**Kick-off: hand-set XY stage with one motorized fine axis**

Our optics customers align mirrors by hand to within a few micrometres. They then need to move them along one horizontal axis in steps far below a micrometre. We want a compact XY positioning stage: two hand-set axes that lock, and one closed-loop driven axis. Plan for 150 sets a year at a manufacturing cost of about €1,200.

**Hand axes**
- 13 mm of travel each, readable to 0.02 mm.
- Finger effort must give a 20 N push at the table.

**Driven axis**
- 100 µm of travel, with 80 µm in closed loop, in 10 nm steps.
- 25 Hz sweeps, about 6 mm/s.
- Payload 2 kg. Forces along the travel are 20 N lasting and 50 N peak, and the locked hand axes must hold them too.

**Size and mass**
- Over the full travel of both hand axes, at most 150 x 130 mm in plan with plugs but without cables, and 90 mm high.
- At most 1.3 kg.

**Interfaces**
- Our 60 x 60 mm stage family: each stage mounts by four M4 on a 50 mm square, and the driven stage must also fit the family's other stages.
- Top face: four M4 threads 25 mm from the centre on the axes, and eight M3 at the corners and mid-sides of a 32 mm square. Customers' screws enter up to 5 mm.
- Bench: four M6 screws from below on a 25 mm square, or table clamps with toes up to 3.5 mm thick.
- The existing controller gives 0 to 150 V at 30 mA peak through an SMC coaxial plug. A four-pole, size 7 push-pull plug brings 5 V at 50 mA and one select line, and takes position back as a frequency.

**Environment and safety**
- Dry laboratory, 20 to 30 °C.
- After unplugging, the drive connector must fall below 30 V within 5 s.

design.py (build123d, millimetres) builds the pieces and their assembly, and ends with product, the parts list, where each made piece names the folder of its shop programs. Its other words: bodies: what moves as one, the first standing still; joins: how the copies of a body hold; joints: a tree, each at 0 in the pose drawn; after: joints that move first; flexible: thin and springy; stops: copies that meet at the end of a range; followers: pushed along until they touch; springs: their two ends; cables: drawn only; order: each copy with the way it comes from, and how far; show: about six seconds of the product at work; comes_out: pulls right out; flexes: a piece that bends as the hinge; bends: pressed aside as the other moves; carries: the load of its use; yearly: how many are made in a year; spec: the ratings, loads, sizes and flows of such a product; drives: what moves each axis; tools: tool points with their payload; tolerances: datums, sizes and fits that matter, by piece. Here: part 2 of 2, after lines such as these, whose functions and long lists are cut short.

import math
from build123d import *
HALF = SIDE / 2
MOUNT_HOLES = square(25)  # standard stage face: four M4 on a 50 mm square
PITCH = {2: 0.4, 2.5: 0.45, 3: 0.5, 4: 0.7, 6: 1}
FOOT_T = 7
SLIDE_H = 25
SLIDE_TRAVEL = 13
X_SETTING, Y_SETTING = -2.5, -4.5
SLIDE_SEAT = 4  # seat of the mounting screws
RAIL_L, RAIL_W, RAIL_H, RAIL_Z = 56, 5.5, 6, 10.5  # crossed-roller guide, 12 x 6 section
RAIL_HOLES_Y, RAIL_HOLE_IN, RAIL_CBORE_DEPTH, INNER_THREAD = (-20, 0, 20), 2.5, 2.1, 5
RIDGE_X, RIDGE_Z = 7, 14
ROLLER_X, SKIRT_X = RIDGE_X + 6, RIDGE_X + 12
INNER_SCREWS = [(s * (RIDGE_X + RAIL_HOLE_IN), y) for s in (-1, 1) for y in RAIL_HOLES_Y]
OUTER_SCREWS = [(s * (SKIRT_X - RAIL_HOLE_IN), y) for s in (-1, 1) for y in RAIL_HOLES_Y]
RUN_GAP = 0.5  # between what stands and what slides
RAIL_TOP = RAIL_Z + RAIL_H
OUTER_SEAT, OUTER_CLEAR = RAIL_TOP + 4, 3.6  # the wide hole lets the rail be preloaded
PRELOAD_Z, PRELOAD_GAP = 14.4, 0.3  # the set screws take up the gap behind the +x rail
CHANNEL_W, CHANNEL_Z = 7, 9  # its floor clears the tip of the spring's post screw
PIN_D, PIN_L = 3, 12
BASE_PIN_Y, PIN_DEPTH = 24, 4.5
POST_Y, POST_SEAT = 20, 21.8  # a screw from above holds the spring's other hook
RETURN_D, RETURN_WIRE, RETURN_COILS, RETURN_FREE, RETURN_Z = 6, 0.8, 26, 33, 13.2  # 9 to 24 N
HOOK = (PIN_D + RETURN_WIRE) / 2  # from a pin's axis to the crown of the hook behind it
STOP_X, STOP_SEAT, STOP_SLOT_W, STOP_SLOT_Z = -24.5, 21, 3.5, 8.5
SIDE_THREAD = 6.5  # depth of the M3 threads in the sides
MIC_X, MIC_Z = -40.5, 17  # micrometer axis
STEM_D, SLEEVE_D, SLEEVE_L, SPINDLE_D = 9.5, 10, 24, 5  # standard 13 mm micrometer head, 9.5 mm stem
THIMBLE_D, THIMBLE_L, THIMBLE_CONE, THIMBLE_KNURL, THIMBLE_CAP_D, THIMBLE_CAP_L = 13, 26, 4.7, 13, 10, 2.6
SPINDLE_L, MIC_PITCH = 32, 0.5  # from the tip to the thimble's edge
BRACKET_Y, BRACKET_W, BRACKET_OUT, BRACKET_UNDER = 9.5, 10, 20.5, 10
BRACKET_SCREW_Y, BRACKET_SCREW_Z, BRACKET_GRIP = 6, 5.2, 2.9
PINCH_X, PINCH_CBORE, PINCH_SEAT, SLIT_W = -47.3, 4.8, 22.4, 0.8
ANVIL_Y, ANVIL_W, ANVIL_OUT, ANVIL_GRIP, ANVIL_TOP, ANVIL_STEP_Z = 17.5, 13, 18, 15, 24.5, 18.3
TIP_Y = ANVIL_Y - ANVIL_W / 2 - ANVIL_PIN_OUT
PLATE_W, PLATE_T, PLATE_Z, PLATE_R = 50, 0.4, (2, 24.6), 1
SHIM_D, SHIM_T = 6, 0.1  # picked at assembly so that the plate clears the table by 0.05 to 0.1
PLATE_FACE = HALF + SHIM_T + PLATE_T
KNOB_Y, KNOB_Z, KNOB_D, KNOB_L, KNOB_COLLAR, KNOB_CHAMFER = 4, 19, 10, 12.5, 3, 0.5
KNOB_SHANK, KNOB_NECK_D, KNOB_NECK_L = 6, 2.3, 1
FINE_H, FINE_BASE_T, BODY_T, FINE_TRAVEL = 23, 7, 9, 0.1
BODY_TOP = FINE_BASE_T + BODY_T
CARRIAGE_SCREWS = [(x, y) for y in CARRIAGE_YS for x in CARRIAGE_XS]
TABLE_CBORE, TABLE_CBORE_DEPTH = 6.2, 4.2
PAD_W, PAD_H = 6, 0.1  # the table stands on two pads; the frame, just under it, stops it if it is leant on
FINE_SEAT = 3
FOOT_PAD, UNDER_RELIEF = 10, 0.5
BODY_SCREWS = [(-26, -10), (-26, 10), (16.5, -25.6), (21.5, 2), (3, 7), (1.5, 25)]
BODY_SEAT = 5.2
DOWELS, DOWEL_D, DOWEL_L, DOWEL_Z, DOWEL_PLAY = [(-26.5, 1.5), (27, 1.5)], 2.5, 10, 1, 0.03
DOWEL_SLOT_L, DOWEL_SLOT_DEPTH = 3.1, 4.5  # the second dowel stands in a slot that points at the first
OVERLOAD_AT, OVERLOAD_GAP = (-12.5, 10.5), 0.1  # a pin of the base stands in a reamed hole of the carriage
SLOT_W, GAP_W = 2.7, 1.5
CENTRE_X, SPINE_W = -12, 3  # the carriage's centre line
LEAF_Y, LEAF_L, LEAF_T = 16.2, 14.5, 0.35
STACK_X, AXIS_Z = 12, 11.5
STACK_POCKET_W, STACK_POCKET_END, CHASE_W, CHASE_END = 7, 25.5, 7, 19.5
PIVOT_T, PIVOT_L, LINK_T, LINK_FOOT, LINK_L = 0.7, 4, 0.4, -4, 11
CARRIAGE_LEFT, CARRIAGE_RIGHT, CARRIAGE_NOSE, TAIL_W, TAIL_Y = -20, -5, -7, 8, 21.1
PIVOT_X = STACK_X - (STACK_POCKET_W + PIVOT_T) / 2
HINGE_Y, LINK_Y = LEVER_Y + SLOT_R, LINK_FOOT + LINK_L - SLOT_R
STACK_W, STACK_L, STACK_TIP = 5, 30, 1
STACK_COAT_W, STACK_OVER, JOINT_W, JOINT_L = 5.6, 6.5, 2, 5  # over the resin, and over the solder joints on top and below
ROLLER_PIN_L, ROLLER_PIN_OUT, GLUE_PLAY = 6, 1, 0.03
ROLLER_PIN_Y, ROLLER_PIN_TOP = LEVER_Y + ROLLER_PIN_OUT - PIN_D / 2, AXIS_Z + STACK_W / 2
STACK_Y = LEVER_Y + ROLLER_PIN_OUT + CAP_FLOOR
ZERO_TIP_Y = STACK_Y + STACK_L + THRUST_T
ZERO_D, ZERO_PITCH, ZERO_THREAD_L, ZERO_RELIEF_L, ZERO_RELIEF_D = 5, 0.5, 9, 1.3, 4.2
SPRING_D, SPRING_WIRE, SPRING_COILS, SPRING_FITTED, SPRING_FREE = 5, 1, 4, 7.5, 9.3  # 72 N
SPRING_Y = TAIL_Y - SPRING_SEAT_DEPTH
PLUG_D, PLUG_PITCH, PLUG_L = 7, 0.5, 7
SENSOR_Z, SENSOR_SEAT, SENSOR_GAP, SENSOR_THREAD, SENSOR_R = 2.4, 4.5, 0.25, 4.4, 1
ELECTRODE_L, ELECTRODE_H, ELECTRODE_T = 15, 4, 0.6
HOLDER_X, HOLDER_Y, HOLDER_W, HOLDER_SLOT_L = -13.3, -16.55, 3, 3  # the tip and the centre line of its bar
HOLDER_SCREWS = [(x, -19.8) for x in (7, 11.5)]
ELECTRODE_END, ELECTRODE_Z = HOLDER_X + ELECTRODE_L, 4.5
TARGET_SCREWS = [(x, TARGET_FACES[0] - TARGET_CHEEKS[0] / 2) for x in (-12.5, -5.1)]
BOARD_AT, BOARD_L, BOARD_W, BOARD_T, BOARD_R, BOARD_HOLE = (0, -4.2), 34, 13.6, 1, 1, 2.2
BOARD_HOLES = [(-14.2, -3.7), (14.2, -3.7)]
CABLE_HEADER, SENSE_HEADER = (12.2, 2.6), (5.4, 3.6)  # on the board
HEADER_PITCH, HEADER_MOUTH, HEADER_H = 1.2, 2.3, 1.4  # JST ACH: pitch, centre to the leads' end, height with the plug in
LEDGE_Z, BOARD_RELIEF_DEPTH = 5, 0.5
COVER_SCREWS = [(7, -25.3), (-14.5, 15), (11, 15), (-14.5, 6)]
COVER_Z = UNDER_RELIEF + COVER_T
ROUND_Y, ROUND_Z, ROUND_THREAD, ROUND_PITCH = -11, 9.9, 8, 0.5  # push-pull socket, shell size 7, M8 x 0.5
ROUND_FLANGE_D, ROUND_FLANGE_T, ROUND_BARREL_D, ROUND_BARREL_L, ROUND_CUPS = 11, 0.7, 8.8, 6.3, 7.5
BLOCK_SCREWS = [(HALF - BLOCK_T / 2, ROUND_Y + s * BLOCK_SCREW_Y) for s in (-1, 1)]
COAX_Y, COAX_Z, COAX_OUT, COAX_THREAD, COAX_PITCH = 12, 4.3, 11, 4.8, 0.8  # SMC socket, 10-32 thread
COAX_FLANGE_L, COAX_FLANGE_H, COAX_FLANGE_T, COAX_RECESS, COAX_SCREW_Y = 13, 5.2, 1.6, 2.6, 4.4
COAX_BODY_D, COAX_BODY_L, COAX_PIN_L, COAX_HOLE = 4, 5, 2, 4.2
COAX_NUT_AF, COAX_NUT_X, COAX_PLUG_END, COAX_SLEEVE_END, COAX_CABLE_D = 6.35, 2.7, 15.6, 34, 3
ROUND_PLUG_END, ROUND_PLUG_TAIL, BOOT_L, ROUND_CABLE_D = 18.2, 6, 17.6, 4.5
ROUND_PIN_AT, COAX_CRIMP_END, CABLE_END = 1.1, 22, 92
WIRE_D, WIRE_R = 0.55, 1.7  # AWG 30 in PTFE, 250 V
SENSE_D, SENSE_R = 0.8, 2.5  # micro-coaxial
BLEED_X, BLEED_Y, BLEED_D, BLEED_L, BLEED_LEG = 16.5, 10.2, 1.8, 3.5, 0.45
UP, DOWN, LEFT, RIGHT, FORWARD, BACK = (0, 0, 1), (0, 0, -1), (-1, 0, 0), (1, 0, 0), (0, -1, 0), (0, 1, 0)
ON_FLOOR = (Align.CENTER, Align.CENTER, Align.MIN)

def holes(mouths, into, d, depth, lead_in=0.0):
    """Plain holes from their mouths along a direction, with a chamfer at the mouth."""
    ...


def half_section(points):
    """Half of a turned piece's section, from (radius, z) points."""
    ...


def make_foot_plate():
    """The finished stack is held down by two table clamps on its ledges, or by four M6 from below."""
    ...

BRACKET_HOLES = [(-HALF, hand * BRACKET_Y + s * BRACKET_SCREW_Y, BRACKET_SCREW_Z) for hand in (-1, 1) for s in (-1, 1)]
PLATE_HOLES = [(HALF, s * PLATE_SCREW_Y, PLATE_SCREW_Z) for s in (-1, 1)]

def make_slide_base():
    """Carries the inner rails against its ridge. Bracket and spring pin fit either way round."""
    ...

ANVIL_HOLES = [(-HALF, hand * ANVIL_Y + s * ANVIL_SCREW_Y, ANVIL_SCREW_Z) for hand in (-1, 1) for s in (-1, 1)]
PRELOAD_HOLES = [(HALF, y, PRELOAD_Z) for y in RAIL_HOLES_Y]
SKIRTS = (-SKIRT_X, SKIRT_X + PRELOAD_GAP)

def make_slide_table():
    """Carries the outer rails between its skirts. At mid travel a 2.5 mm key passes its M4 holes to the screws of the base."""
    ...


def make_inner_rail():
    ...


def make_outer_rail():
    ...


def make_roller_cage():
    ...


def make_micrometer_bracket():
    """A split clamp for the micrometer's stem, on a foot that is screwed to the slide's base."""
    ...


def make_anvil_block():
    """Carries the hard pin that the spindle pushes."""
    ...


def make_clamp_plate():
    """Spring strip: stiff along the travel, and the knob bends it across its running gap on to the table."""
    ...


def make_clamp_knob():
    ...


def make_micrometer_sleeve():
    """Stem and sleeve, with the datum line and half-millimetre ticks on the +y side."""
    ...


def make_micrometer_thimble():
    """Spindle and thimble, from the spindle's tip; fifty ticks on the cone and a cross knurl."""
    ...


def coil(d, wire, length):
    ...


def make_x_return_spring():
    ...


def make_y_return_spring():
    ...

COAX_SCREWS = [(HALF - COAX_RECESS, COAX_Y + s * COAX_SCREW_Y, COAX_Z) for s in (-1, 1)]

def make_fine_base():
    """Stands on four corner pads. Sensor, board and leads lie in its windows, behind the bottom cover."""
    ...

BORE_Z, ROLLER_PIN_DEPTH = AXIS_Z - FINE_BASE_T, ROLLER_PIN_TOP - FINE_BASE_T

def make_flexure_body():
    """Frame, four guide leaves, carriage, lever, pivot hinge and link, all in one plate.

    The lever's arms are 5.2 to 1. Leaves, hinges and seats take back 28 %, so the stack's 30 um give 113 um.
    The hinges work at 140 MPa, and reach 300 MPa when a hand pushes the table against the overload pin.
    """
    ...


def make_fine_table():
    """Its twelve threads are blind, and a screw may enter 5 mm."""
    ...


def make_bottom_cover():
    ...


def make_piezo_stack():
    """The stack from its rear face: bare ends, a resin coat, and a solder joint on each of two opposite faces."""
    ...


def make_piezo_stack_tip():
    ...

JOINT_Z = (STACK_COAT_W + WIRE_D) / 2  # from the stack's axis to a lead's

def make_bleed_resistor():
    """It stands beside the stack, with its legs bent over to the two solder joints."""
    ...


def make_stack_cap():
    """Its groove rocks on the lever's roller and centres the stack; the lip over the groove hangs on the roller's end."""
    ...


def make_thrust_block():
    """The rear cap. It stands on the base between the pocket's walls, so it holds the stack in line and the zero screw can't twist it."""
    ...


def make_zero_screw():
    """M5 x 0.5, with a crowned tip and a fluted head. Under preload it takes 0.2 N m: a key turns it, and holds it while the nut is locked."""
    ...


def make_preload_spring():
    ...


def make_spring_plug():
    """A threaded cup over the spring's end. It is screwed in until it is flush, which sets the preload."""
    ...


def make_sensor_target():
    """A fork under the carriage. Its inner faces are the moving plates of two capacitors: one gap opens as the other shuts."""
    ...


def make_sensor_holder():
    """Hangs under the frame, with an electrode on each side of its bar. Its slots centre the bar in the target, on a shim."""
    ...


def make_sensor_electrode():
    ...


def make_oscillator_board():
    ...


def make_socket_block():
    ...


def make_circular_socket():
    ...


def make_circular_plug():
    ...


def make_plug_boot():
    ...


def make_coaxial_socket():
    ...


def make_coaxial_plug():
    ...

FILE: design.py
def make_plug_sleeve():
    return coil(COAX_CABLE_D + 1, 0.5, COAX_SLEEVE_END - COAX_PLUG_END)


# ================================================================ standard parts
CAP_HEADS = {2: (3.8, 1.5), 2.5: (4.5, 2), 3: (5.5, 2.5), 4: (7, 3)}  # ISO 4762: head and key
BUTTON_HEADS = {3: (2.85, 1.65, 2), 4: (3.8, 2.2, 2.5)}  # ISO 7380: radius, height and key


def hex_socket(af, top, depth):
    with BuildSketch(Plane.XY.offset(top)) as sketch:
        RegularPolygon(af / 2, 6, major_radius=False)
    extrude(sketch.sketch, -depth, mode=Mode.SUBTRACT)


def shank(d, length):
    return [(0, -length), (0.38 * d, -length), (d / 2, 0.12 * d - length)]


def make_cap_screw(d, length):
    head, key = CAP_HEADS[d]
    with BuildPart() as screw:
        revolve(half_section([*shank(d, length), (d / 2, 0), (head / 2, 0), (head / 2, 0.9 * d), (head / 2 - 0.08 * d, d), (0, d)]), Axis.Z)
        hex_socket(key, d, 0.55 * d)
    return screw.part


def make_button_screw(d, length):
    r, h, key = BUTTON_HEADS[d]
    with BuildPart() as screw:
        revolve(half_section([*shank(d, length), (d / 2, 0), (r, 0), (r, 0.15 * h), (0.91 * r, 0.4 * h), (0.68 * r, 0.76 * h), (0.42 * r, h), (0, h)]), Axis.Z)
        hex_socket(key, h, 0.6 * h)
    return screw.part


def make_clamp_shim():
    with BuildPart() as shim:
        Cylinder(SHIM_D / 2, SHIM_T, align=ON_FLOOR)
        holes([(0, 0, 0)], UP, 3.05, SHIM_T)
    return shim.part


def make_countersunk_screw():
    with BuildPart() as screw:
        revolve(half_section([*shank(2, 6), (1, -1.24), (2.24, 0), (0, 0)]), Axis.Z)
        hex_socket(1.3, 0, 0.85)
    return screw.part


def make_pan_screw():
    with BuildPart() as screw:
        revolve(half_section([*shank(2, 3), (1, 0), (2, 0), (2, 0.7), (1.2, 1.6), (0, 1.6)]), Axis.Z)
        with Locations((0, 0, 1.6)):
            Box(2, 0.5, 1.8, mode=Mode.SUBTRACT)
            Box(0.5, 2, 1.8, mode=Mode.SUBTRACT)
    return screw.part


def make_set_screw():
    with BuildPart() as screw:
        revolve(half_section([*shank(3, 10), (1.5, 0), (0, 0)]), Axis.Z)
        hex_socket(1.5, 0, 2)
    return screw.part


def make_lock_nut():
    with BuildPart() as nut:
        with BuildSketch():
            RegularPolygon(4, 6, major_radius=False)
        extrude(amount=2.5)
        revolve(half_section([(ZERO_D / 2, 0), (4, 0), (4.7, 0.5), (4.7, 2), (4, 2.5), (ZERO_D / 2, 2.5)]), Axis.Z, mode=Mode.INTERSECT)
    return nut.part


def make_dowel_pin(d, length):
    with BuildPart() as pin:
        revolve(half_section([(0, 0), (d / 2 - 0.1, 0), (d / 2, 0.35), (d / 2, length - 0.15), (d / 2 - 0.15, length), (0, length)]), Axis.Z)
    return pin.part


# ================================================================ assembly
def along(point, way, x_dir=None):
    """Puts a piece's origin at a point, with its z along a direction."""
    return Plane(origin=point, z_dir=way, x_dir=x_dir or (BACK if way[0] else RIGHT)).location


X_BASE = Location((0, 0, FOOT_T), (0, 0, -90))
X_TABLE = X_BASE * Pos(0, X_SETTING, 0)
Y_BASE = Location((X_SETTING, 0, FOOT_T + SLIDE_H))
Y_TABLE = Y_BASE * Pos(0, Y_SETTING, 0)
FINE = Y_TABLE * Pos(0, 0, SLIDE_H)
BASES = [(X_BASE, 1), (Y_BASE, -1)]  # with the way, along its own y, that the slide's thimble points
TABLES = [(X_TABLE, 1), (Y_TABLE, -1)]
GUIDES = [Location((s * ROLLER_X, 0, RAIL_Z + RAIL_H / 2), (0, 0, 0 if s > 0 else 180)) for s in (-1, 1)]
BOARD = FINE * Location((*BOARD_AT, LEDGE_Z), (180, 0, 0))
ROUND_PORT = FINE * along((HALF, ROUND_Y, ROUND_Z), RIGHT)
COAX_PORT = FINE * along((HALF, COAX_Y, COAX_Z), RIGHT)
ELECTRODE_YS = [HOLDER_Y + s * (HOLDER_W + ELECTRODE_T) / 2 for s in (-1, 1)]

if __name__ == "__main__":
    slide_base, slide_table, bracket, anvil = make_slide_base(), make_slide_table(), make_micrometer_bracket(), make_anvil_block()
    inner_rail, outer_rail, cage = make_inner_rail(), make_outer_rail(), make_roller_cage()
    sleeve, thimble, clamp_plate, knob = make_micrometer_sleeve(), make_micrometer_thimble(), make_clamp_plate(), make_clamp_knob()
    m4x10, m3x8, m3x12, m3x20, m25x12, m2x8, m2x6 = (make_cap_screw(*size) for size in ((4, 10), (3, 8), (3, 12), (3, 20), (2.5, 12), (2, 8), (2, 6)))
    m3_button, m4_button, shim = make_button_screw(3, 6), make_button_screw(4, 10), make_clamp_shim()
    countersunk, pan, set_screw = make_countersunk_screw(), make_pan_screw(), make_set_screw()
    pin, dowel, roller = make_dowel_pin(PIN_D, PIN_L), make_dowel_pin(DOWEL_D, DOWEL_L), make_dowel_pin(PIN_D, ROLLER_PIN_L)
    electrode = make_sensor_electrode()
    assembly = Compound(children=[
        Location((0, 0, 0)) * make_foot_plate(),  # Foot plate-1
        *[base * slide_base for base, _ in BASES],  # Slide base
        *[table * slide_table for table, _ in TABLES],  # Slide table
        *[base * Pos(x, y, SLIDE_SEAT) * m4_button for base, _ in BASES for x, y in MOUNT_HOLES],  # Slide mounting screw
        *[FINE * Pos(x, y, FINE_SEAT) * m4x10 for x, y in MOUNT_HOLES],  # Mounting screw
        *[base * guide * inner_rail for base, _ in BASES for guide in GUIDES],  # Inner rail
        *[table * guide * outer_rail for table, _ in TABLES for guide in GUIDES],  # Outer rail
        *[base * guide * cage for base, _ in BASES for guide in GUIDES],  # Roller cage
        *[base * Pos(x, y, RAIL_TOP - RAIL_CBORE_DEPTH) * m2x8 for base, _ in BASES for x, y in INNER_SCREWS],  # Inner rail screw
        *[table * Pos(x, y, OUTER_SEAT) * m3x8 for table, _ in TABLES for x, y in OUTER_SCREWS],  # Outer rail screw
        *[table * along((SKIRT_X + 10, y, z), RIGHT) * set_screw for table, _ in TABLES for _, y, z in PRELOAD_HOLES],  # Preload screw
        *[base * Pos(0, hand * BASE_PIN_Y, CHANNEL_Z - PIN_DEPTH) * pin for base, hand in BASES],  # Base spring pin
        *[table * Pos(0, -hand * POST_Y, POST_SEAT) * m3x12 for table, hand in TABLES],  # Spring post screw
        *[table * Pos(STOP_X, 0, STOP_SEAT) * m3x12 for table, _ in TABLES],  # Stop screw
        X_BASE * along((0, BASE_PIN_Y + HOOK, RETURN_Z), FORWARD) * make_x_return_spring(),  # X return spring-1
        Y_BASE * along((0, -BASE_PIN_Y - HOOK, RETURN_Z), BACK) * make_y_return_spring(),  # Y return spring-1
        *[base * Pos(0, hand * BRACKET_Y, 0) * bracket for base, hand in BASES],  # Micrometer bracket
        *[base * along((x - BRACKET_GRIP, y, z), LEFT) * m3x8 for base, hand in BASES for x, y, z in BRACKET_HOLES if y * hand > 0],  # Bracket screw
        *[base * Pos(PINCH_X, hand * BRACKET_Y, PINCH_SEAT) * m25x12 for base, hand in BASES],  # Pinch screw
        *[base * along((MIC_X, hand * (BRACKET_Y + BRACKET_W / 2), MIC_Z), (0, hand, 0), (-hand, 0, 0)) * sleeve for base, hand in BASES],  # Micrometer sleeve
        *[table * along((MIC_X, -hand * TIP_Y, MIC_Z), (0, hand, 0), UP) * thimble for table, hand in TABLES],  # Micrometer thimble
        *[table * Pos(0, -hand * ANVIL_Y, 0) * anvil for table, hand in TABLES],  # Anvil block
        *[table * along((MIC_X, -hand * (TIP_Y + PIN_L), MIC_Z), (0, hand, 0)) * pin for table, hand in TABLES],  # Anvil pin
        *[table * along((x - ANVIL_GRIP, y, z), LEFT) * m3x20 for table, hand in TABLES for x, y, z in ANVIL_HOLES if y * hand < 0],  # Anvil screw
        *[base * along(at, RIGHT) * shim for base, _ in BASES for at in PLATE_HOLES],  # Clamp shim
        *[base * along((HALF + SHIM_T, 0, 0), RIGHT) * clamp_plate for base, _ in BASES],  # Clamp plate
        *[base * along((PLATE_FACE, y, z), RIGHT) * m3_button for base, _ in BASES for _, y, z in PLATE_HOLES],  # Clamp plate screw
        *[table * along((PLATE_FACE, KNOB_Y, KNOB_Z), RIGHT) * knob for table, _ in TABLES],  # Clamp knob
        FINE * make_fine_base(),  # Fine base-1
        FINE * Pos(0, 0, FINE_BASE_T) * make_flexure_body(),  # Flexure body-1
        *[FINE * Pos(x, y, DOWEL_Z) * dowel for x, y in DOWELS],  # Body dowel
        FINE * Pos(*OVERLOAD_AT, COVER_Z + RUN_GAP) * pin,  # Overload pin-1
        FINE * Pos(STACK_X, ROLLER_PIN_Y, ROLLER_PIN_TOP - ROLLER_PIN_L) * roller,  # Lever roller-1
        *[FINE * along((x, y, BODY_SEAT), DOWN) * m3x8 for x, y in BODY_SCREWS],  # Body screw
        FINE * Pos(0, 0, BODY_TOP) * make_fine_table(),  # Fine table-1
        *[FINE * Pos(x, y, FINE_H - TABLE_CBORE_DEPTH) * m3x8 for x, y in CARRIAGE_SCREWS],  # Table screw
        FINE * along((STACK_X, STACK_Y + STACK_L, AXIS_Z), FORWARD) * make_piezo_stack(),  # Piezo stack-1
        FINE * along((STACK_X, STACK_Y + STACK_TIP, AXIS_Z), FORWARD) * make_piezo_stack_tip(),  # Piezo stack tip-1
        FINE * Pos(STACK_X, STACK_Y, AXIS_Z) * make_stack_cap(),  # Stack cap-1
        FINE * Pos(STACK_X, STACK_Y + STACK_L, AXIS_Z) * make_thrust_block(),  # Thrust block-1
        FINE * Pos(BLEED_X, BLEED_Y, AXIS_Z) * make_bleed_resistor(),  # Bleed resistor-1
        FINE * along((STACK_X, ZERO_TIP_Y, AXIS_Z), BACK) * make_zero_screw(),  # Zero screw-1
        FINE * along((STACK_X, HALF, AXIS_Z), BACK) * make_lock_nut(),  # Lock nut-1
        FINE * along((CENTRE_X, SPRING_Y, AXIS_Z), BACK) * make_preload_spring(),  # Preload spring-1
        FINE * along((CENTRE_X, HALF - PLUG_L, AXIS_Z), BACK) * make_spring_plug(),  # Spring plug-1
        FINE * make_sensor_target(),  # Sensor target-1
        *[FINE * along((x, y, SENSOR_SEAT), DOWN) * m2x6 for x, y in TARGET_SCREWS],  # Target screw
        FINE * make_sensor_holder(),  # Sensor holder-1
        *[FINE * along((x, y, SENSOR_SEAT), DOWN) * m2x6 for x, y in HOLDER_SCREWS],  # Holder screw
        *[FINE * Pos(HOLDER_X, y, ELECTRODE_Z) * electrode for y in ELECTRODE_YS],  # Sensor electrode
        BOARD * make_oscillator_board(),  # Oscillator board-1
        *[BOARD * Pos(x, y, BOARD_T) * pan for x, y in BOARD_HOLES],  # Board screw
        FINE * Pos(0, 0, UNDER_RELIEF) * make_bottom_cover(),  # Bottom cover-1
        *[FINE * along((x, y, UNDER_RELIEF), DOWN) * countersunk for x, y in COVER_SCREWS],  # Cover screw
        FINE * make_socket_block(),  # Socket block-1
        *[FINE * along((x, y, UNDER_RELIEF), DOWN) * countersunk for x, y in BLOCK_SCREWS],  # Socket block screw
        ROUND_PORT * make_circular_socket(),  # Circular socket-1
        ROUND_PORT * make_circular_plug(),  # Circular plug-1
        ROUND_PORT * Pos(0, 0, ROUND_PLUG_END) * make_plug_boot(),  # Plug boot-1
        COAX_PORT * make_coaxial_socket(),  # Coaxial socket-1
        *[FINE * along((x + COAX_FLANGE_T, y, z), RIGHT) * m2x6 for x, y, z in COAX_SCREWS],  # Coaxial socket screw
        COAX_PORT * make_coaxial_plug(),  # Coaxial plug-1
        COAX_PORT * Pos(0, 0, COAX_PLUG_END) * make_plug_sleeve(),  # Plug sleeve-1
    ])


# ================================================================ product
def point(frame, *local):
    return [round(v, 3) for v in (frame * Pos(*local)).position]


def copies(piece, first, last=None):
    return [f"{piece}-{k}" for k in range(first, (last or first) + 1)]


def share(n, **counts):
    """The copies that belong to slide n, 1 for X and 2 for Y, from how many each slide has."""
    return [name for piece, count in counts.items() for name in copies(piece.replace("_", " "), (n - 1) * count + 1, n * count)]


def base_parts(n):
    return share(n, Slide_base=1, Slide_mounting_screw=4, Inner_rail=2, Roller_cage=2, Inner_rail_screw=6, Base_spring_pin=1, Micrometer_bracket=1,
                 Bracket_screw=2, Pinch_screw=1, Micrometer_sleeve=1, Clamp_shim=2, Clamp_plate=1, Clamp_plate_screw=2)


def table_parts(n):
    return share(n, Slide_table=1, Outer_rail=2, Outer_rail_screw=6, Preload_screw=3, Spring_post_screw=1, Stop_screw=1, Anvil_block=1, Anvil_pin=1, Anvil_screw=2)


def thread(male, d, pitch, start, end):
    return {"male": male, "d": d, "pitch": pitch, "from": list(start), "to": list(end)}


def put(names, way, travel):
    return {"put": names if isinstance(names, list) else [names], "from": list(way), "travel": travel}


def slide_order(n, name, to_thimble, to_knob):
    to_bracket = [-v for v in to_knob]
    return [
        # The pin is pressed into the loose base, on the press's table: its force would dent the guides of a slide below
        {"group": f"{name} base", "steps": [{"put": [f"Slide base-{n}"]}, put(f"Base spring pin-{n}", UP, 20)]},
        put(f"@{name} base", UP, 20),
        put(share(n, Slide_mounting_screw=4), UP, 25),
        *[put([f"Inner rail-{k}", f"Roller cage-{k}", f"Outer rail-{k}"], UP, 15) for k in (2 * n - 1, 2 * n)],
        put(share(n, Inner_rail_screw=6), UP, 15),
        put(f"{name} return spring-1", UP, 15),
        {"group": f"{name} anvil", "steps": [{"put": [f"Anvil block-{n}"]}, put(f"Anvil pin-{n}", to_thimble, 20)]},
        put(f"Slide table-{n}", UP, 20),
        put(share(n, Outer_rail_screw=6), UP, 15),
        put(share(n, Preload_screw=3), to_knob, 15),
        # The spring lies slack. The table is run out 15 mm, until the free hook shows in the post's hole, and is pushed back for the stop screw
        put(f"Spring post screw-{n}", UP, 20),
        put(f"Stop screw-{n}", UP, 20),
        put(f"@{name} anvil", to_bracket, 15),
        put(share(n, Anvil_screw=2), to_bracket, 30),
        put(f"Micrometer bracket-{n}", to_bracket, 15),
        put(share(n, Bracket_screw=2), to_bracket, 25),
        put([f"Micrometer sleeve-{n}", f"Micrometer thimble-{n}"], to_thimble, 40),
        put(f"Pinch screw-{n}", UP, 20),
        put(share(n, Clamp_shim=2), to_knob, 10),
        put(f"Clamp plate-{n}", to_knob, 10),
        put(share(n, Clamp_plate_screw=2), to_knob, 12),
        put(f"Clamp knob-{n}", to_knob, 12),
    ]


def lead(d, finish, *route):
    """A wire on the fine stage's fixed part, from (point, direction) pairs in the stage's own sizes."""
    return {"d": d, "finish": finish, "through": [["y slide", point(FINE, *at), list(way)] for at, way in route]}


def stack_lead(finish, y, side, end_x):
    """From the upper or lower solder joint of the stack, down the chase, to the coaxial socket."""
    z, drop = AXIS_Z + side * JOINT_Z, CHASE_END - 1
    return lead(WIRE_D, finish, ((STACK_X + JOINT_W / 2, y, z), RIGHT), ((drop - WIRE_R, y, z), RIGHT), ((drop, y, z - WIRE_R), DOWN),
                ((drop, y, COAX_Z + WIRE_R), DOWN), ((drop + WIRE_R, y, COAX_Z), RIGHT), ((end_x, y, COAX_Z), RIGHT))


HEADER_Z = LEDGE_Z - BOARD_T - HEADER_H / 2


def socket_lead(finish, side, height, pole):
    """From a solder cup of the circular socket, down through the base and slantwise under the board, to its plug."""
    x, y, z = HALF - ROUND_CUPS, ROUND_Y + side * ROUND_PIN_AT, ROUND_Z + height * ROUND_PIN_AT
    bend, slant = WIRE_R * (1.5 if height > 0 else 1), (-1, 1, 0)
    drop, lane = x - bend, BOARD_AT[1] - CABLE_HEADER[1] - (pole - 2.5) * HEADER_PITCH
    run, tangent, corner = WIRE_R / math.sqrt(2), WIRE_R * math.tan(math.pi / 8), drop + y - lane
    return lead(WIRE_D, finish, ((x, y, z), LEFT), ((drop, y, z - bend), DOWN), ((drop, y, HEADER_Z + WIRE_R), DOWN), ((drop - run, y + run, HEADER_Z), slant),
                ((corner + tangent / math.sqrt(2), lane - tangent / math.sqrt(2), HEADER_Z), slant), ((corner - tangent, lane, HEADER_Z), LEFT),
                ((BOARD_AT[0] + CABLE_HEADER[0] + HEADER_MOUTH, lane, HEADER_Z), LEFT))


def electrode_lead(y, side):
    """From the end of an electrode, under the holder's step, to its plug."""
    lane = BOARD_AT[0] + SENSE_HEADER[0] + side * HEADER_PITCH
    straight = [((lane - SENSE_R, y, HEADER_Z), RIGHT)] if side > 0 else []
    return lead(SENSE_D, "white plastic", ((ELECTRODE_END, y, HEADER_Z), RIGHT), *straight, ((lane, y + SENSE_R, HEADER_Z), BACK),
                ((lane, BOARD_AT[1] - SENSE_HEADER[1] - HEADER_MOUTH, HEADER_Z), BACK))


COAX_BODY_END = HALF - COAX_RECESS - COAX_BODY_L
BLACK, CLEAR_ANODISED, NICKEL = "#1d1d1f anodised aluminium", "aluminium", "nickel"
ALUMINIUM = "aluminium 6061-T6"
TEMPERED = "alloy steel 42CrMo4"  # bought quenched and tempered, 30 to 34 HRC, 750 MPa yield at least
GUIDE = "crossed roller guide 12 x 6 x 56, 2 mm rollers, two rails with cage and end screws"
MICROMETER = "micrometer head 13 mm, 0.5 mm a turn, 9.5 mm stem"
PIEZO = "multilayer piezo stack actuator 5 x 5 x 30, resin-coated to 6.5, 150 V, 30 um, 1300 N"
PIN = {"bought": "hardened dowel pin 3 m6 x 12, steel, ISO 8734", "material": "hardened steel, 60 HRC", "finish": "ground steel", "grams": 0.66}
TURN = 360 / MIC_PITCH  # degrees of a thimble for each mm
CLAMPED = -360 * SHIM_T / PITCH[3]  # at 0 a knob just touches its plate
CLAMP_RANGE = [CLAMPED, 360 * (KNOB_SHANK - PLATE_T - SHIM_T) / PITCH[3]]
X_RANGE = [-SLIDE_TRAVEL / 2 - X_SETTING, SLIDE_TRAVEL / 2 - X_SETTING]
Y_RANGE = [-SLIDE_TRAVEL / 2 - Y_SETTING, SLIDE_TRAVEL / 2 - Y_SETTING]

product = {
    "name": "Piezo flexure fine stage on a micrometer XY stage",
    "yearly": 150,
    "pieces": {
        "Foot plate": {"folder": "foot_plate", "material": ALUMINIUM, "finish": BLACK},
        "Slide base": {"folder": "slide_base", "material": ALUMINIUM, "finish": BLACK},
        "Slide table": {"folder": "slide_table", "material": ALUMINIUM, "finish": BLACK,
                        "threads": [thread(False, 3, PITCH[3], (HALF, KNOB_Y, KNOB_Z), (HALF - SIDE_THREAD, KNOB_Y, KNOB_Z))]},
        "Micrometer bracket": {"folder": "micrometer_bracket", "material": ALUMINIUM, "finish": CLEAR_ANODISED},
        "Anvil block": {"folder": "anvil_block", "material": ALUMINIUM, "finish": CLEAR_ANODISED},
        "Clamp plate": {"folder": "clamp_plate", "material": "spring steel", "finish": "blackened steel", "flexible": True},
        "Clamp knob": {"folder": "clamp_knob", "material": "stainless steel 303", "finish": "stainless steel",
                       "threads": [thread(True, 3, PITCH[3], (0, 0, -KNOB_NECK_L), (0, 0, -KNOB_SHANK))]},
        "X return spring": {"folder": "x_return_spring", "material": "spring steel", "finish": "steel"},
        "Y return spring": {"folder": "y_return_spring", "material": "spring steel", "finish": "steel"},
        "Fine base": {"folder": "fine_base", "material": "steel C45", "finish": NICKEL},
        "Flexure body": {"folder": "flexure_body", "material": TEMPERED, "finish": NICKEL,
                         "threads": [thread(False, ZERO_D, ZERO_PITCH, (STACK_X, HALF, BORE_Z), (STACK_X, STACK_POCKET_END, BORE_Z)),
                                     thread(False, PLUG_D, PLUG_PITCH, (CENTRE_X, HALF, BORE_Z), (CENTRE_X, TAIL_Y + SLOT_W, BORE_Z))]},
        "Fine table": {"folder": "fine_table", "material": ALUMINIUM, "finish": "#7c5546 anodised aluminium"},
        "Bottom cover": {"folder": "bottom_cover", "material": "stainless steel 304", "finish": "stainless steel"},
        "Stack cap": {"folder": "stack_cap", "material": "stainless steel 420", "finish": "ground steel"},
        "Thrust block": {"folder": "thrust_block", "material": "stainless steel 420", "finish": "ground steel"},
        "Zero screw": {"folder": "zero_screw", "material": TEMPERED, "finish": NICKEL, "threads": [thread(True, ZERO_D, ZERO_PITCH, (0, 0, 0), (0, 0, ZERO_THREAD_L))]},
        "Preload spring": {"folder": "preload_spring", "material": "spring steel", "finish": "steel"},
        "Spring plug": {"folder": "spring_plug", "material": "stainless steel 303", "finish": "stainless steel", "threads": [thread(True, PLUG_D, PLUG_PITCH, (0, 0, 0), (0, 0, PLUG_L))]},
        "Sensor target": {"folder": "sensor_target", "material": TEMPERED, "finish": NICKEL},
        "Sensor holder": {"folder": "sensor_holder", "material": TEMPERED, "finish": NICKEL},
        "Oscillator board": {"folder": "oscillator_board", "material": "FR4", "finish": "green"},
        "Socket block": {"folder": "socket_block", "material": "brass C360", "finish": NICKEL},
        "Inner rail": {"bought": GUIDE, "material": "hardened steel", "finish": "blackened steel", "grams": 13},

        "Outer rail": {"bought": GUIDE, "material": "hardened steel", "finish": "blackened steel", "grams": 13,
                       "threads": [thread(False, 3, PITCH[3], (SKIRT_X - ROLLER_X - RAIL_HOLE_IN, y, RAIL_H / 2), (SKIRT_X - ROLLER_X - RAIL_HOLE_IN, y, -RAIL_H / 2)) for y in RAIL_HOLES_Y]},
        "Roller cage": {"bought": GUIDE, "material": "hardened steel", "finish": "steel", "grams": 1},
        "Micrometer sleeve": {"bought": MICROMETER, "material": "steel", "finish": "satin chrome", "grams": 13,
                              "threads": [thread(False, SPINDLE_D, MIC_PITCH, (0, 0, SLEEVE_L), (0, 0, SLEEVE_L - 8))]},
        "Micrometer thimble": {"bought": MICROMETER, "material": "steel", "finish": "satin chrome", "grams": 20,
                               "threads": [thread(True, SPINDLE_D, MIC_PITCH, (0, 0, SPINDLE_L), (0, 0, SPINDLE_L + THIMBLE_L - 2))]},
        "Piezo stack": {"bought": PIEZO, "material": "piezo ceramic", "finish": "#3c6e50 plastic", "grams": 6.1},
        "Piezo stack tip": {"bought": PIEZO, "material": "piezo ceramic", "finish": "#d8c8a0 plastic", "grams": 0.2},
        "Bleed resistor": {"bought": "axial metal film resistor 470 kohm, 0.4 W, 200 V, size 0204", "material": "ceramic", "finish": "#6f9fc8 plastic", "grams": 0.1},
        "Sensor electrode": {"bought": "capacitive position sensor electrode with guard ring and guarded back, gold on alumina, 15 x 4 x 0.6", "material": "ceramic", "finish": "gold", "grams": 0.14},
        # The plugs' contacts and the circular plug's latch aren't drawn
        "Circular socket": {"bought": "push-pull circular socket, shell size 7, 4 poles, 2 A, M8 x 0.5", "material": "brass", "finish": NICKEL, "grams": 4,
                            "threads": [thread(True, ROUND_THREAD, ROUND_PITCH, (0, 0, 0), (0, 0, -5.5))]},
        "Circular plug": {"bought": "push-pull circular plug, shell size 7, 4 poles, 2 A, with boot", "material": "brass", "finish": NICKEL, "grams": 10},
        "Plug boot": {"bought": "push-pull circular plug, shell size 7, 4 poles, 2 A, with boot", "material": "rubber", "finish": "black rubber", "grams": 1},
        "Coaxial socket": {"bought": "SMC coaxial socket, two-hole flange, 250 V, 1 A", "material": "brass", "finish": "gold", "grams": 2.5,
                           "threads": [thread(True, COAX_THREAD, COAX_PITCH, (0, 0, COAX_NUT_X), (0, 0, COAX_OUT))]},
        "Coaxial plug": {"bought": "SMC coaxial crimp plug, 250 V, 1 A, with shrink sleeve", "material": "brass", "finish": "gold", "grams": 2.5,
                         "threads": [thread(False, COAX_THREAD, COAX_PITCH, (0, 0, COAX_NUT_X), (0, 0, COAX_OUT))]},
        "Plug sleeve": {"bought": "SMC coaxial crimp plug, 250 V, 1 A, with shrink sleeve", "material": "rubber", "finish": "black plastic", "grams": 0.1},
        "Base spring pin": PIN,
        "Anvil pin": PIN,
        "Overload pin": PIN,
        "Body dowel": {**PIN, "bought": "hardened dowel pin 2.5 m6 x 10, steel, ISO 8734", "grams": 0.38},
        "Lever roller": {**PIN, "bought": "hardened dowel pin 3 m6 x 6, steel, ISO 8734", "grams": 0.33},
        "Lock nut": {"bought": "ISO4035 M5x0.5", "finish": "stainless steel"},
        "Clamp shim": {"bought": "shim ring 3 x 6 x 0.1, steel, DIN 988", "material": "steel", "finish": "steel", "grams": 0.02},
        "Slide mounting screw": {"bought": "ISO7380 M4x10", "finish": "stainless steel"},
        "Clamp plate screw": {"bought": "ISO7380 M3x6", "finish": "blackened steel"},
        **{name: {"bought": size, "finish": "stainless steel"} for name, size in {
            "Mounting screw": "ISO4762 M4x10", "Inner rail screw": "ISO4762 M2x8", "Outer rail screw": "ISO4762 M3x8", "Preload screw": "ISO4026 M3x10",
            "Bracket screw": "ISO4762 M3x8", "Pinch screw": "ISO4762 M2.5x12", "Anvil screw": "ISO4762 M3x20", "Body screw": "ISO4762 M3x8",
            "Table screw": "ISO4762 M3x8", "Target screw": "ISO4762 M2x6", "Holder screw": "ISO4762 M2x6", "Coaxial socket screw": "ISO4762 M2x6",
            "Board screw": "ISO7045 M2x3", "Cover screw": "ISO10642 M2x6", "Socket block screw": "ISO10642 M2x6",
            "Spring post screw": "ISO4762 M3x12", "Stop screw": "ISO4762 M3x12"}.items()},
    },
    # The flexure body is listed with its frame, though its carriage travels with the fine table
    # Stack tip and cap are listed with the fine table; they go a fifth as far, the other way
    # The roller cages are listed with the bases, though they travel half as far as the tables
    "bodies": {
        "foot": ["Foot plate-1", *base_parts(1), "X return spring-1"],
        "x thimble": ["Micrometer thimble-1"],
        "x slide": [*table_parts(1), *base_parts(2), "Y return spring-1"],
        "x knob": ["Clamp knob-1"],
        "y thimble": ["Micrometer thimble-2"],
        "y slide": [
            *table_parts(2), *copies("Mounting screw", 1, 4), "Fine base-1", "Flexure body-1", *copies("Body dowel", 1, 2), *copies("Body screw", 1, 6),
            "Overload pin-1", "Lever roller-1", "Piezo stack-1", "Bleed resistor-1", "Thrust block-1", "Zero screw-1", "Lock nut-1", "Preload spring-1", "Spring plug-1",
            "Sensor holder-1", *copies("Holder screw", 1, 2), *copies("Sensor electrode", 1, 2), "Oscillator board-1", *copies("Board screw", 1, 2), "Bottom cover-1", *copies("Cover screw", 1, 4),
            "Socket block-1", *copies("Socket block screw", 1, 2), "Circular socket-1", "Circular plug-1", "Plug boot-1", "Coaxial socket-1",
            *copies("Coaxial socket screw", 1, 2), "Coaxial plug-1", "Plug sleeve-1"],
        "y knob": ["Clamp knob-2"],
        "fine table": ["Fine table-1", *copies("Table screw", 1, 4), "Sensor target-1", *copies("Target screw", 1, 2), "Piezo stack tip-1", "Stack cap-1"],
    },
    # Spring plug, preload screws, body screws and circular socket go in with thread lock, which isn't listed as a join
    "joins": [
        *[[f"{pin}-{n}", f"{seat}-{n}", "press"] for n in (1, 2) for pin, seat in (("Base spring pin", "Slide base"), ("Anvil pin", "Anvil block"))],
        *[[f"Micrometer sleeve-{n}", f"Micrometer bracket-{n}", "clamp"] for n in (1, 2)],
        *[[pin, "Fine base-1", "press"] for pin in (*copies("Body dowel", 1, 2), "Overload pin-1")],
        ["Lever roller-1", "Flexure body-1", "glue"],
        ["Stack cap-1", "Piezo stack tip-1", "glue"],
        ["Thrust block-1", "Piezo stack-1", "glue"],
        ["Bleed resistor-1", "Piezo stack-1", "solder"],
        *[[electrode, "Sensor holder-1", "glue"] for electrode in copies("Sensor electrode", 1, 2)],
    ],
    # The zero screw, at 5 um a degree, sets the table to mid travel at 75 V by the sensor's reading. Its nut then locks it, so it has no joint
    "joints": [
        {"name": "x clamp", "type": "screw", "on": "x slide", "moves": "x knob", "at": point(X_TABLE, HALF, KNOB_Y, KNOB_Z), "axis": FORWARD, "pitch": PITCH[3],
         "range": CLAMP_RANGE, "comes_out": True},
        {"name": "x feed", "type": "screw", "on": "foot", "moves": "x thimble", "at": point(X_BASE, MIC_X, BRACKET_Y, MIC_Z), "axis": RIGHT, "pitch": MIC_PITCH,
         "range": [v * TURN for v in X_RANGE], "after": {"x clamp": 90}},
        {"name": "coarse x", "type": "slide", "on": "foot", "moves": "x slide", "at": point(X_TABLE, 0, 0, RAIL_Z + RAIL_H / 2), "axis": RIGHT, "range": X_RANGE},
        {"name": "y clamp", "type": "screw", "on": "y slide", "moves": "y knob", "at": point(Y_TABLE, HALF, KNOB_Y, KNOB_Z), "axis": RIGHT, "pitch": PITCH[3],
         "range": CLAMP_RANGE, "comes_out": True},
        {"name": "y feed", "type": "screw", "on": "x slide", "moves": "y thimble", "at": point(Y_BASE, MIC_X, -BRACKET_Y, MIC_Z), "axis": BACK, "pitch": MIC_PITCH,
         "range": [v * TURN for v in Y_RANGE], "after": {"y clamp": 90}},
        {"name": "coarse y", "type": "slide", "on": "x slide", "moves": "y slide", "at": point(Y_TABLE, 0, 0, RAIL_Z + RAIL_H / 2), "axis": BACK, "range": Y_RANGE},
        # Nothing slides here: four leaves bend. The overload pin stops them 0.05 beyond each end of the nominal 100 um
        {"name": "fine y", "type": "slide", "on": "y slide", "moves": "fine table", "at": point(FINE, CENTRE_X, 0, AXIS_Z), "axis": BACK,
         "range": [-FINE_TRAVEL / 2, FINE_TRAVEL / 2], "flexes": "Flexure body-1"},
    ],
    "bends": [[f"Clamp plate-{n}", f"Clamp knob-{n}"] for n in (1, 2)],
    "followers": [
        {"joint": "coarse x", "between": ["Anvil pin-1", "Micrometer thimble-1"], "toward": 1},
        {"joint": "coarse y", "between": ["Anvil pin-2", "Micrometer thimble-2"], "toward": -1},
    ],
    "stops": [
        *[{"joint": "coarse x", "at": end, "between": ["Stop screw-1", "Slide base-1"]} for end in X_RANGE],
        *[{"joint": "coarse y", "at": end, "between": ["Stop screw-2", "Slide base-2"]} for end in Y_RANGE],
    ],
    "springs": [
        {"copy": "X return spring-1", "from": ["foot", point(X_BASE, 0, BASE_PIN_Y + HOOK, RETURN_Z)], "to": ["x slide", point(X_TABLE, 0, -POST_Y - HOOK, RETURN_Z)]},
        {"copy": "Y return spring-1", "from": ["x slide", point(Y_BASE, 0, -BASE_PIN_Y - HOOK, RETURN_Z)], "to": ["y slide", point(Y_TABLE, 0, POST_Y + HOOK, RETURN_Z)]},
        # Its moving end sits in the flexure's carriage, which carries the fine table
        {"copy": "Preload spring-1", "from": ["fine table", point(FINE, CENTRE_X, SPRING_Y, AXIS_Z)], "to": ["y slide", point(FINE, CENTRE_X, SPRING_Y + SPRING_FITTED, AXIS_Z)]},
    ],
    # The controller stands in a cabinet of its own and is left out. It has no stop button.
    # It is taken to limit both currents, and to earth the frame through the shields of both cables
    # Rail 0 to 150 V, 30 mA peak, from its amplifier: grey coaxial cable, SMC socket, red lead to the stack (2.4 uF), white lead back to the shield.
    # The bleed resistor across the stack takes it under 30 V within 4 s of unplugging, even at twice that capacitance.
    # Rail 5 V, 50 mA at most, from its sensor supply: black cable, circular socket, red and black leads to the oscillator board, which makes 3.3 V.
    # Position sensor: two electrodes, each on a guarded lead to the board. The blue lead picks one of them, and the yellow lead takes its frequency to the controller's counter.
    # The leads end in JST ACH plugs, 4 and 3 poles, pressed in from below before the cover goes on. They lie flat in their headers and aren't drawn
    # The two outer cables run on to the controller; only their first lengths are drawn
    "cables": [
        lead(COAX_CABLE_D, "#77787a plastic", ((HALF + COAX_CRIMP_END, COAX_Y, COAX_Z), RIGHT), ((HALF + COAX_SLEEVE_END + 1, COAX_Y, COAX_Z), RIGHT),
             ((CABLE_END, COAX_Y - 3, COAX_Z - 1), (1, -0.15, -0.05))),
        lead(ROUND_CABLE_D, "black rubber", ((HALF + ROUND_PLUG_END + ROUND_PLUG_TAIL, ROUND_Y, ROUND_Z), RIGHT), ((HALF + ROUND_PLUG_END + BOOT_L + 1, ROUND_Y, ROUND_Z), RIGHT),
             ((CABLE_END, ROUND_Y - 0.5, ROUND_Z - 1), (1, -0.1, -0.15))),
        stack_lead("red plastic", COAX_Y, 1, COAX_BODY_END - COAX_PIN_L),
        stack_lead("white plastic", COAX_Y + 1.5, -1, COAX_BODY_END),
        socket_lead("yellow plastic", 1, -1, 1),
        socket_lead("blue plastic", 1, 1, 2),
        socket_lead("black plastic", -1, -1, 3),
        socket_lead("red plastic", -1, 1, 4),
        electrode_lead(ELECTRODE_YS[0], 1),
        electrode_lead(ELECTRODE_YS[1], -1),
    ],
    "drives": [{"joint": "fine y", "by": ["Piezo stack-1", "Piezo stack tip-1"], "rated": 20, "peak": 50, "speed": 6}],
    "tools": [{"on": "Fine table-1", "at": point(FINE, 0, 0, FINE_H), "payload_kg": 2}],
    "carries": [{"on": ["Fine table-1"], "newtons": 19.6}],
    "order": [
        {"put": ["Foot plate-1"]},
        *slide_order(1, "X", RIGHT, FORWARD),
        *slide_order(2, "Y", FORWARD, RIGHT),
        # The caps are glued on in a jig, and the glue beds between the ground faces under a light preload
        {"group": "stack", "steps": [put(["Piezo stack-1", "Piezo stack tip-1"], UP, 10), put("Stack cap-1", FORWARD, 5), put("Thrust block-1", BACK, 5), put("Bleed resistor-1", RIGHT, 8)]},
        {"group": "flexure", "steps": [{"put": ["Flexure body-1"]}, put("Lever roller-1", DOWN, 10)]},
        {"group": "zero", "steps": [{"put": ["Zero screw-1"]}, put("Lock nut-1", FORWARD, 12)]},
        {"group": "probe", "steps": [{"put": ["Sensor holder-1"]}, put("Sensor electrode-1", FORWARD, 5), put("Sensor electrode-2", BACK, 5)]},
        {"group": "socket", "steps": [{"put": ["Socket block-1"]}, put("Circular socket-1", RIGHT, 12)]},
        {"group": "fine stage", "steps": [
            {"put": ["Fine base-1"]},
            put([*copies("Body dowel", 1, 2), "Overload pin-1"], UP, 12),
            put("@flexure", UP, 15),
            put(copies("Body screw", 1, 6), DOWN, 20),
            # The sensor is centred while the leaves are straight, before the spring pushes the carriage on to the overload pin
            put("Sensor target-1", DOWN, 12),
            put(copies("Target screw", 1, 2), DOWN, 15),
            put("@probe", DOWN, 12),
            put(copies("Holder screw", 1, 2), DOWN, 15),
            put("@zero", BACK, 12),
            put("@stack", UP, 12),
            put("Preload spring-1", BACK, 15),
            put("Spring plug-1", BACK, 10),
            put("Oscillator board-1", DOWN, 10),
            put(copies("Board screw", 1, 2), DOWN, 12),
            put("@socket", RIGHT, 10),
            put(copies("Socket block screw", 1, 2), DOWN, 12),
            put("Coaxial socket-1", RIGHT, 15),
            put(copies("Coaxial socket screw", 1, 2), RIGHT, 22),
            # The stack's leads are soldered and the board's are plugged in here, which has no step
            put("Bottom cover-1", DOWN, 8),
            put(copies("Cover screw", 1, 4), DOWN, 12),
            put("Fine table-1", UP, 10),
            put(copies("Table screw", 1, 4), UP, 15),
            # The zero is set and locked here, at 25 C and 75 V, with the live joints covered. This has no step either
        ]},
        put("@fine stage", UP, 15),
        put(copies("Mounting screw", 1, 4), UP, 35),
        put(["Circular plug-1", "Plug boot-1"], RIGHT, 12),
        put(["Coaxial plug-1", "Plug sleeve-1"], RIGHT, 15),
    ],
    "show": [
        {"move": {"x clamp": 90, "y clamp": 90}, "seconds": 0.4},
        {"move": {"x feed": 8 * TURN, "y feed": 10 * TURN}, "seconds": 2},
        {"move": {"x feed": -X_SETTING * TURN, "y feed": -Y_SETTING * TURN}, "seconds": 1.5},
        {"move": {"x clamp": CLAMPED, "y clamp": CLAMPED}, "seconds": 0.4},
        {"move": {"fine y": FINE_TRAVEL / 2}, "seconds": 0.6},
        {"move": {"fine y": -FINE_TRAVEL / 2}, "seconds": 0.8},
        {"move": {"fine y": 0}, "seconds": 0.4},
    ],
    "tolerances": {
        "Flexure body": {"general": "ISO 2768-mK", "datums": [[25, 5, 0], [*DOWELS[0], BORE_Z], [DOWELS[1][0], DOWELS[1][1] + (DOWEL_D + DOWEL_PLAY) / 2, DOWEL_SLOT_DEPTH / 2]], "features": [
            {"at": [*DOWELS[0], BORE_Z], "size": "H7"}, {"at": [*OVERLOAD_AT, BORE_Z], "size": "H7", "position": 0.02},
            *[{"at": [CENTRE_X + sx * (SPINE_W + LEAF_L) / 2, sy * LEAF_Y + face * LEAF_T / 2, BORE_Z], "place": 0.02} for sx in (-1, 1) for sy in (-1, 1) for face in (-1, 1)],
            *[{"at": [x + face * t / 2, y, BORE_Z], "place": 0.03} for x, y, t in ((PIVOT_X, HINGE_Y + PIVOT_L / 2, PIVOT_T), (CENTRE_X, LINK_FOOT + LINK_L / 2, LINK_T)) for face in (-1, 1)]]},
        "Fine base": {"general": "ISO 2768-mK", "datums": [[25, 5, FINE_BASE_T], *([*at, FINE_SEAT] for at in DOWELS)], "features": [
            {"at": [*at, FINE_SEAT], "size": "H7", "position": 0.02} for at in (*DOWELS, OVERLOAD_AT)]},
        "Fine table": {"general": "ISO 2768-mK", "datums": [[*OVERLOAD_AT, 0]], "features": [{"at": [0, 0, PAD_H], "place": 0.03}]},
        "Slide base": {"general": "ISO 2768-mK", "datums": [[0, 0, 0], [-RIDGE_X, 0, RIDGE_Z - 1]], "features": [{"at": [RIDGE_X, 0, RIDGE_Z - 1], "place": 0.05}]},
        "Slide table": {"general": "ISO 2768-mK", "datums": [[-ROLLER_X - 1, 10, RAIL_TOP], [SKIRTS[0], 10, PRELOAD_Z]], "features": [{"at": [SKIRTS[1], 10, PRELOAD_Z], "place": 0.05}]},
    },
    "spec": {
        "grams": 1120,
        "volts": 150, "watts": 1, "ambient": 30,
        "work": [
            {"drive": "x feed", "by": "finger", "out": "coarse x", "travel": SLIDE_TRAVEL, "newtons": 20},
            {"drive": "y feed", "by": "finger", "out": "coarse y", "travel": SLIDE_TRAVEL, "newtons": 20},
        ],
        "loads": [{"on": "Fine table-1", "newtons": 19.6, "way": DOWN, "at": point(FINE, 0, 0, FINE_H)}],
        "mates": [["Fine table-1", "M4"], ["Fine table-1", "M3"], ["Fine base-1", "holes 50"], ["Foot plate-1", "M6"], ["Foot plate-1", "holes 25"]],
    },
}
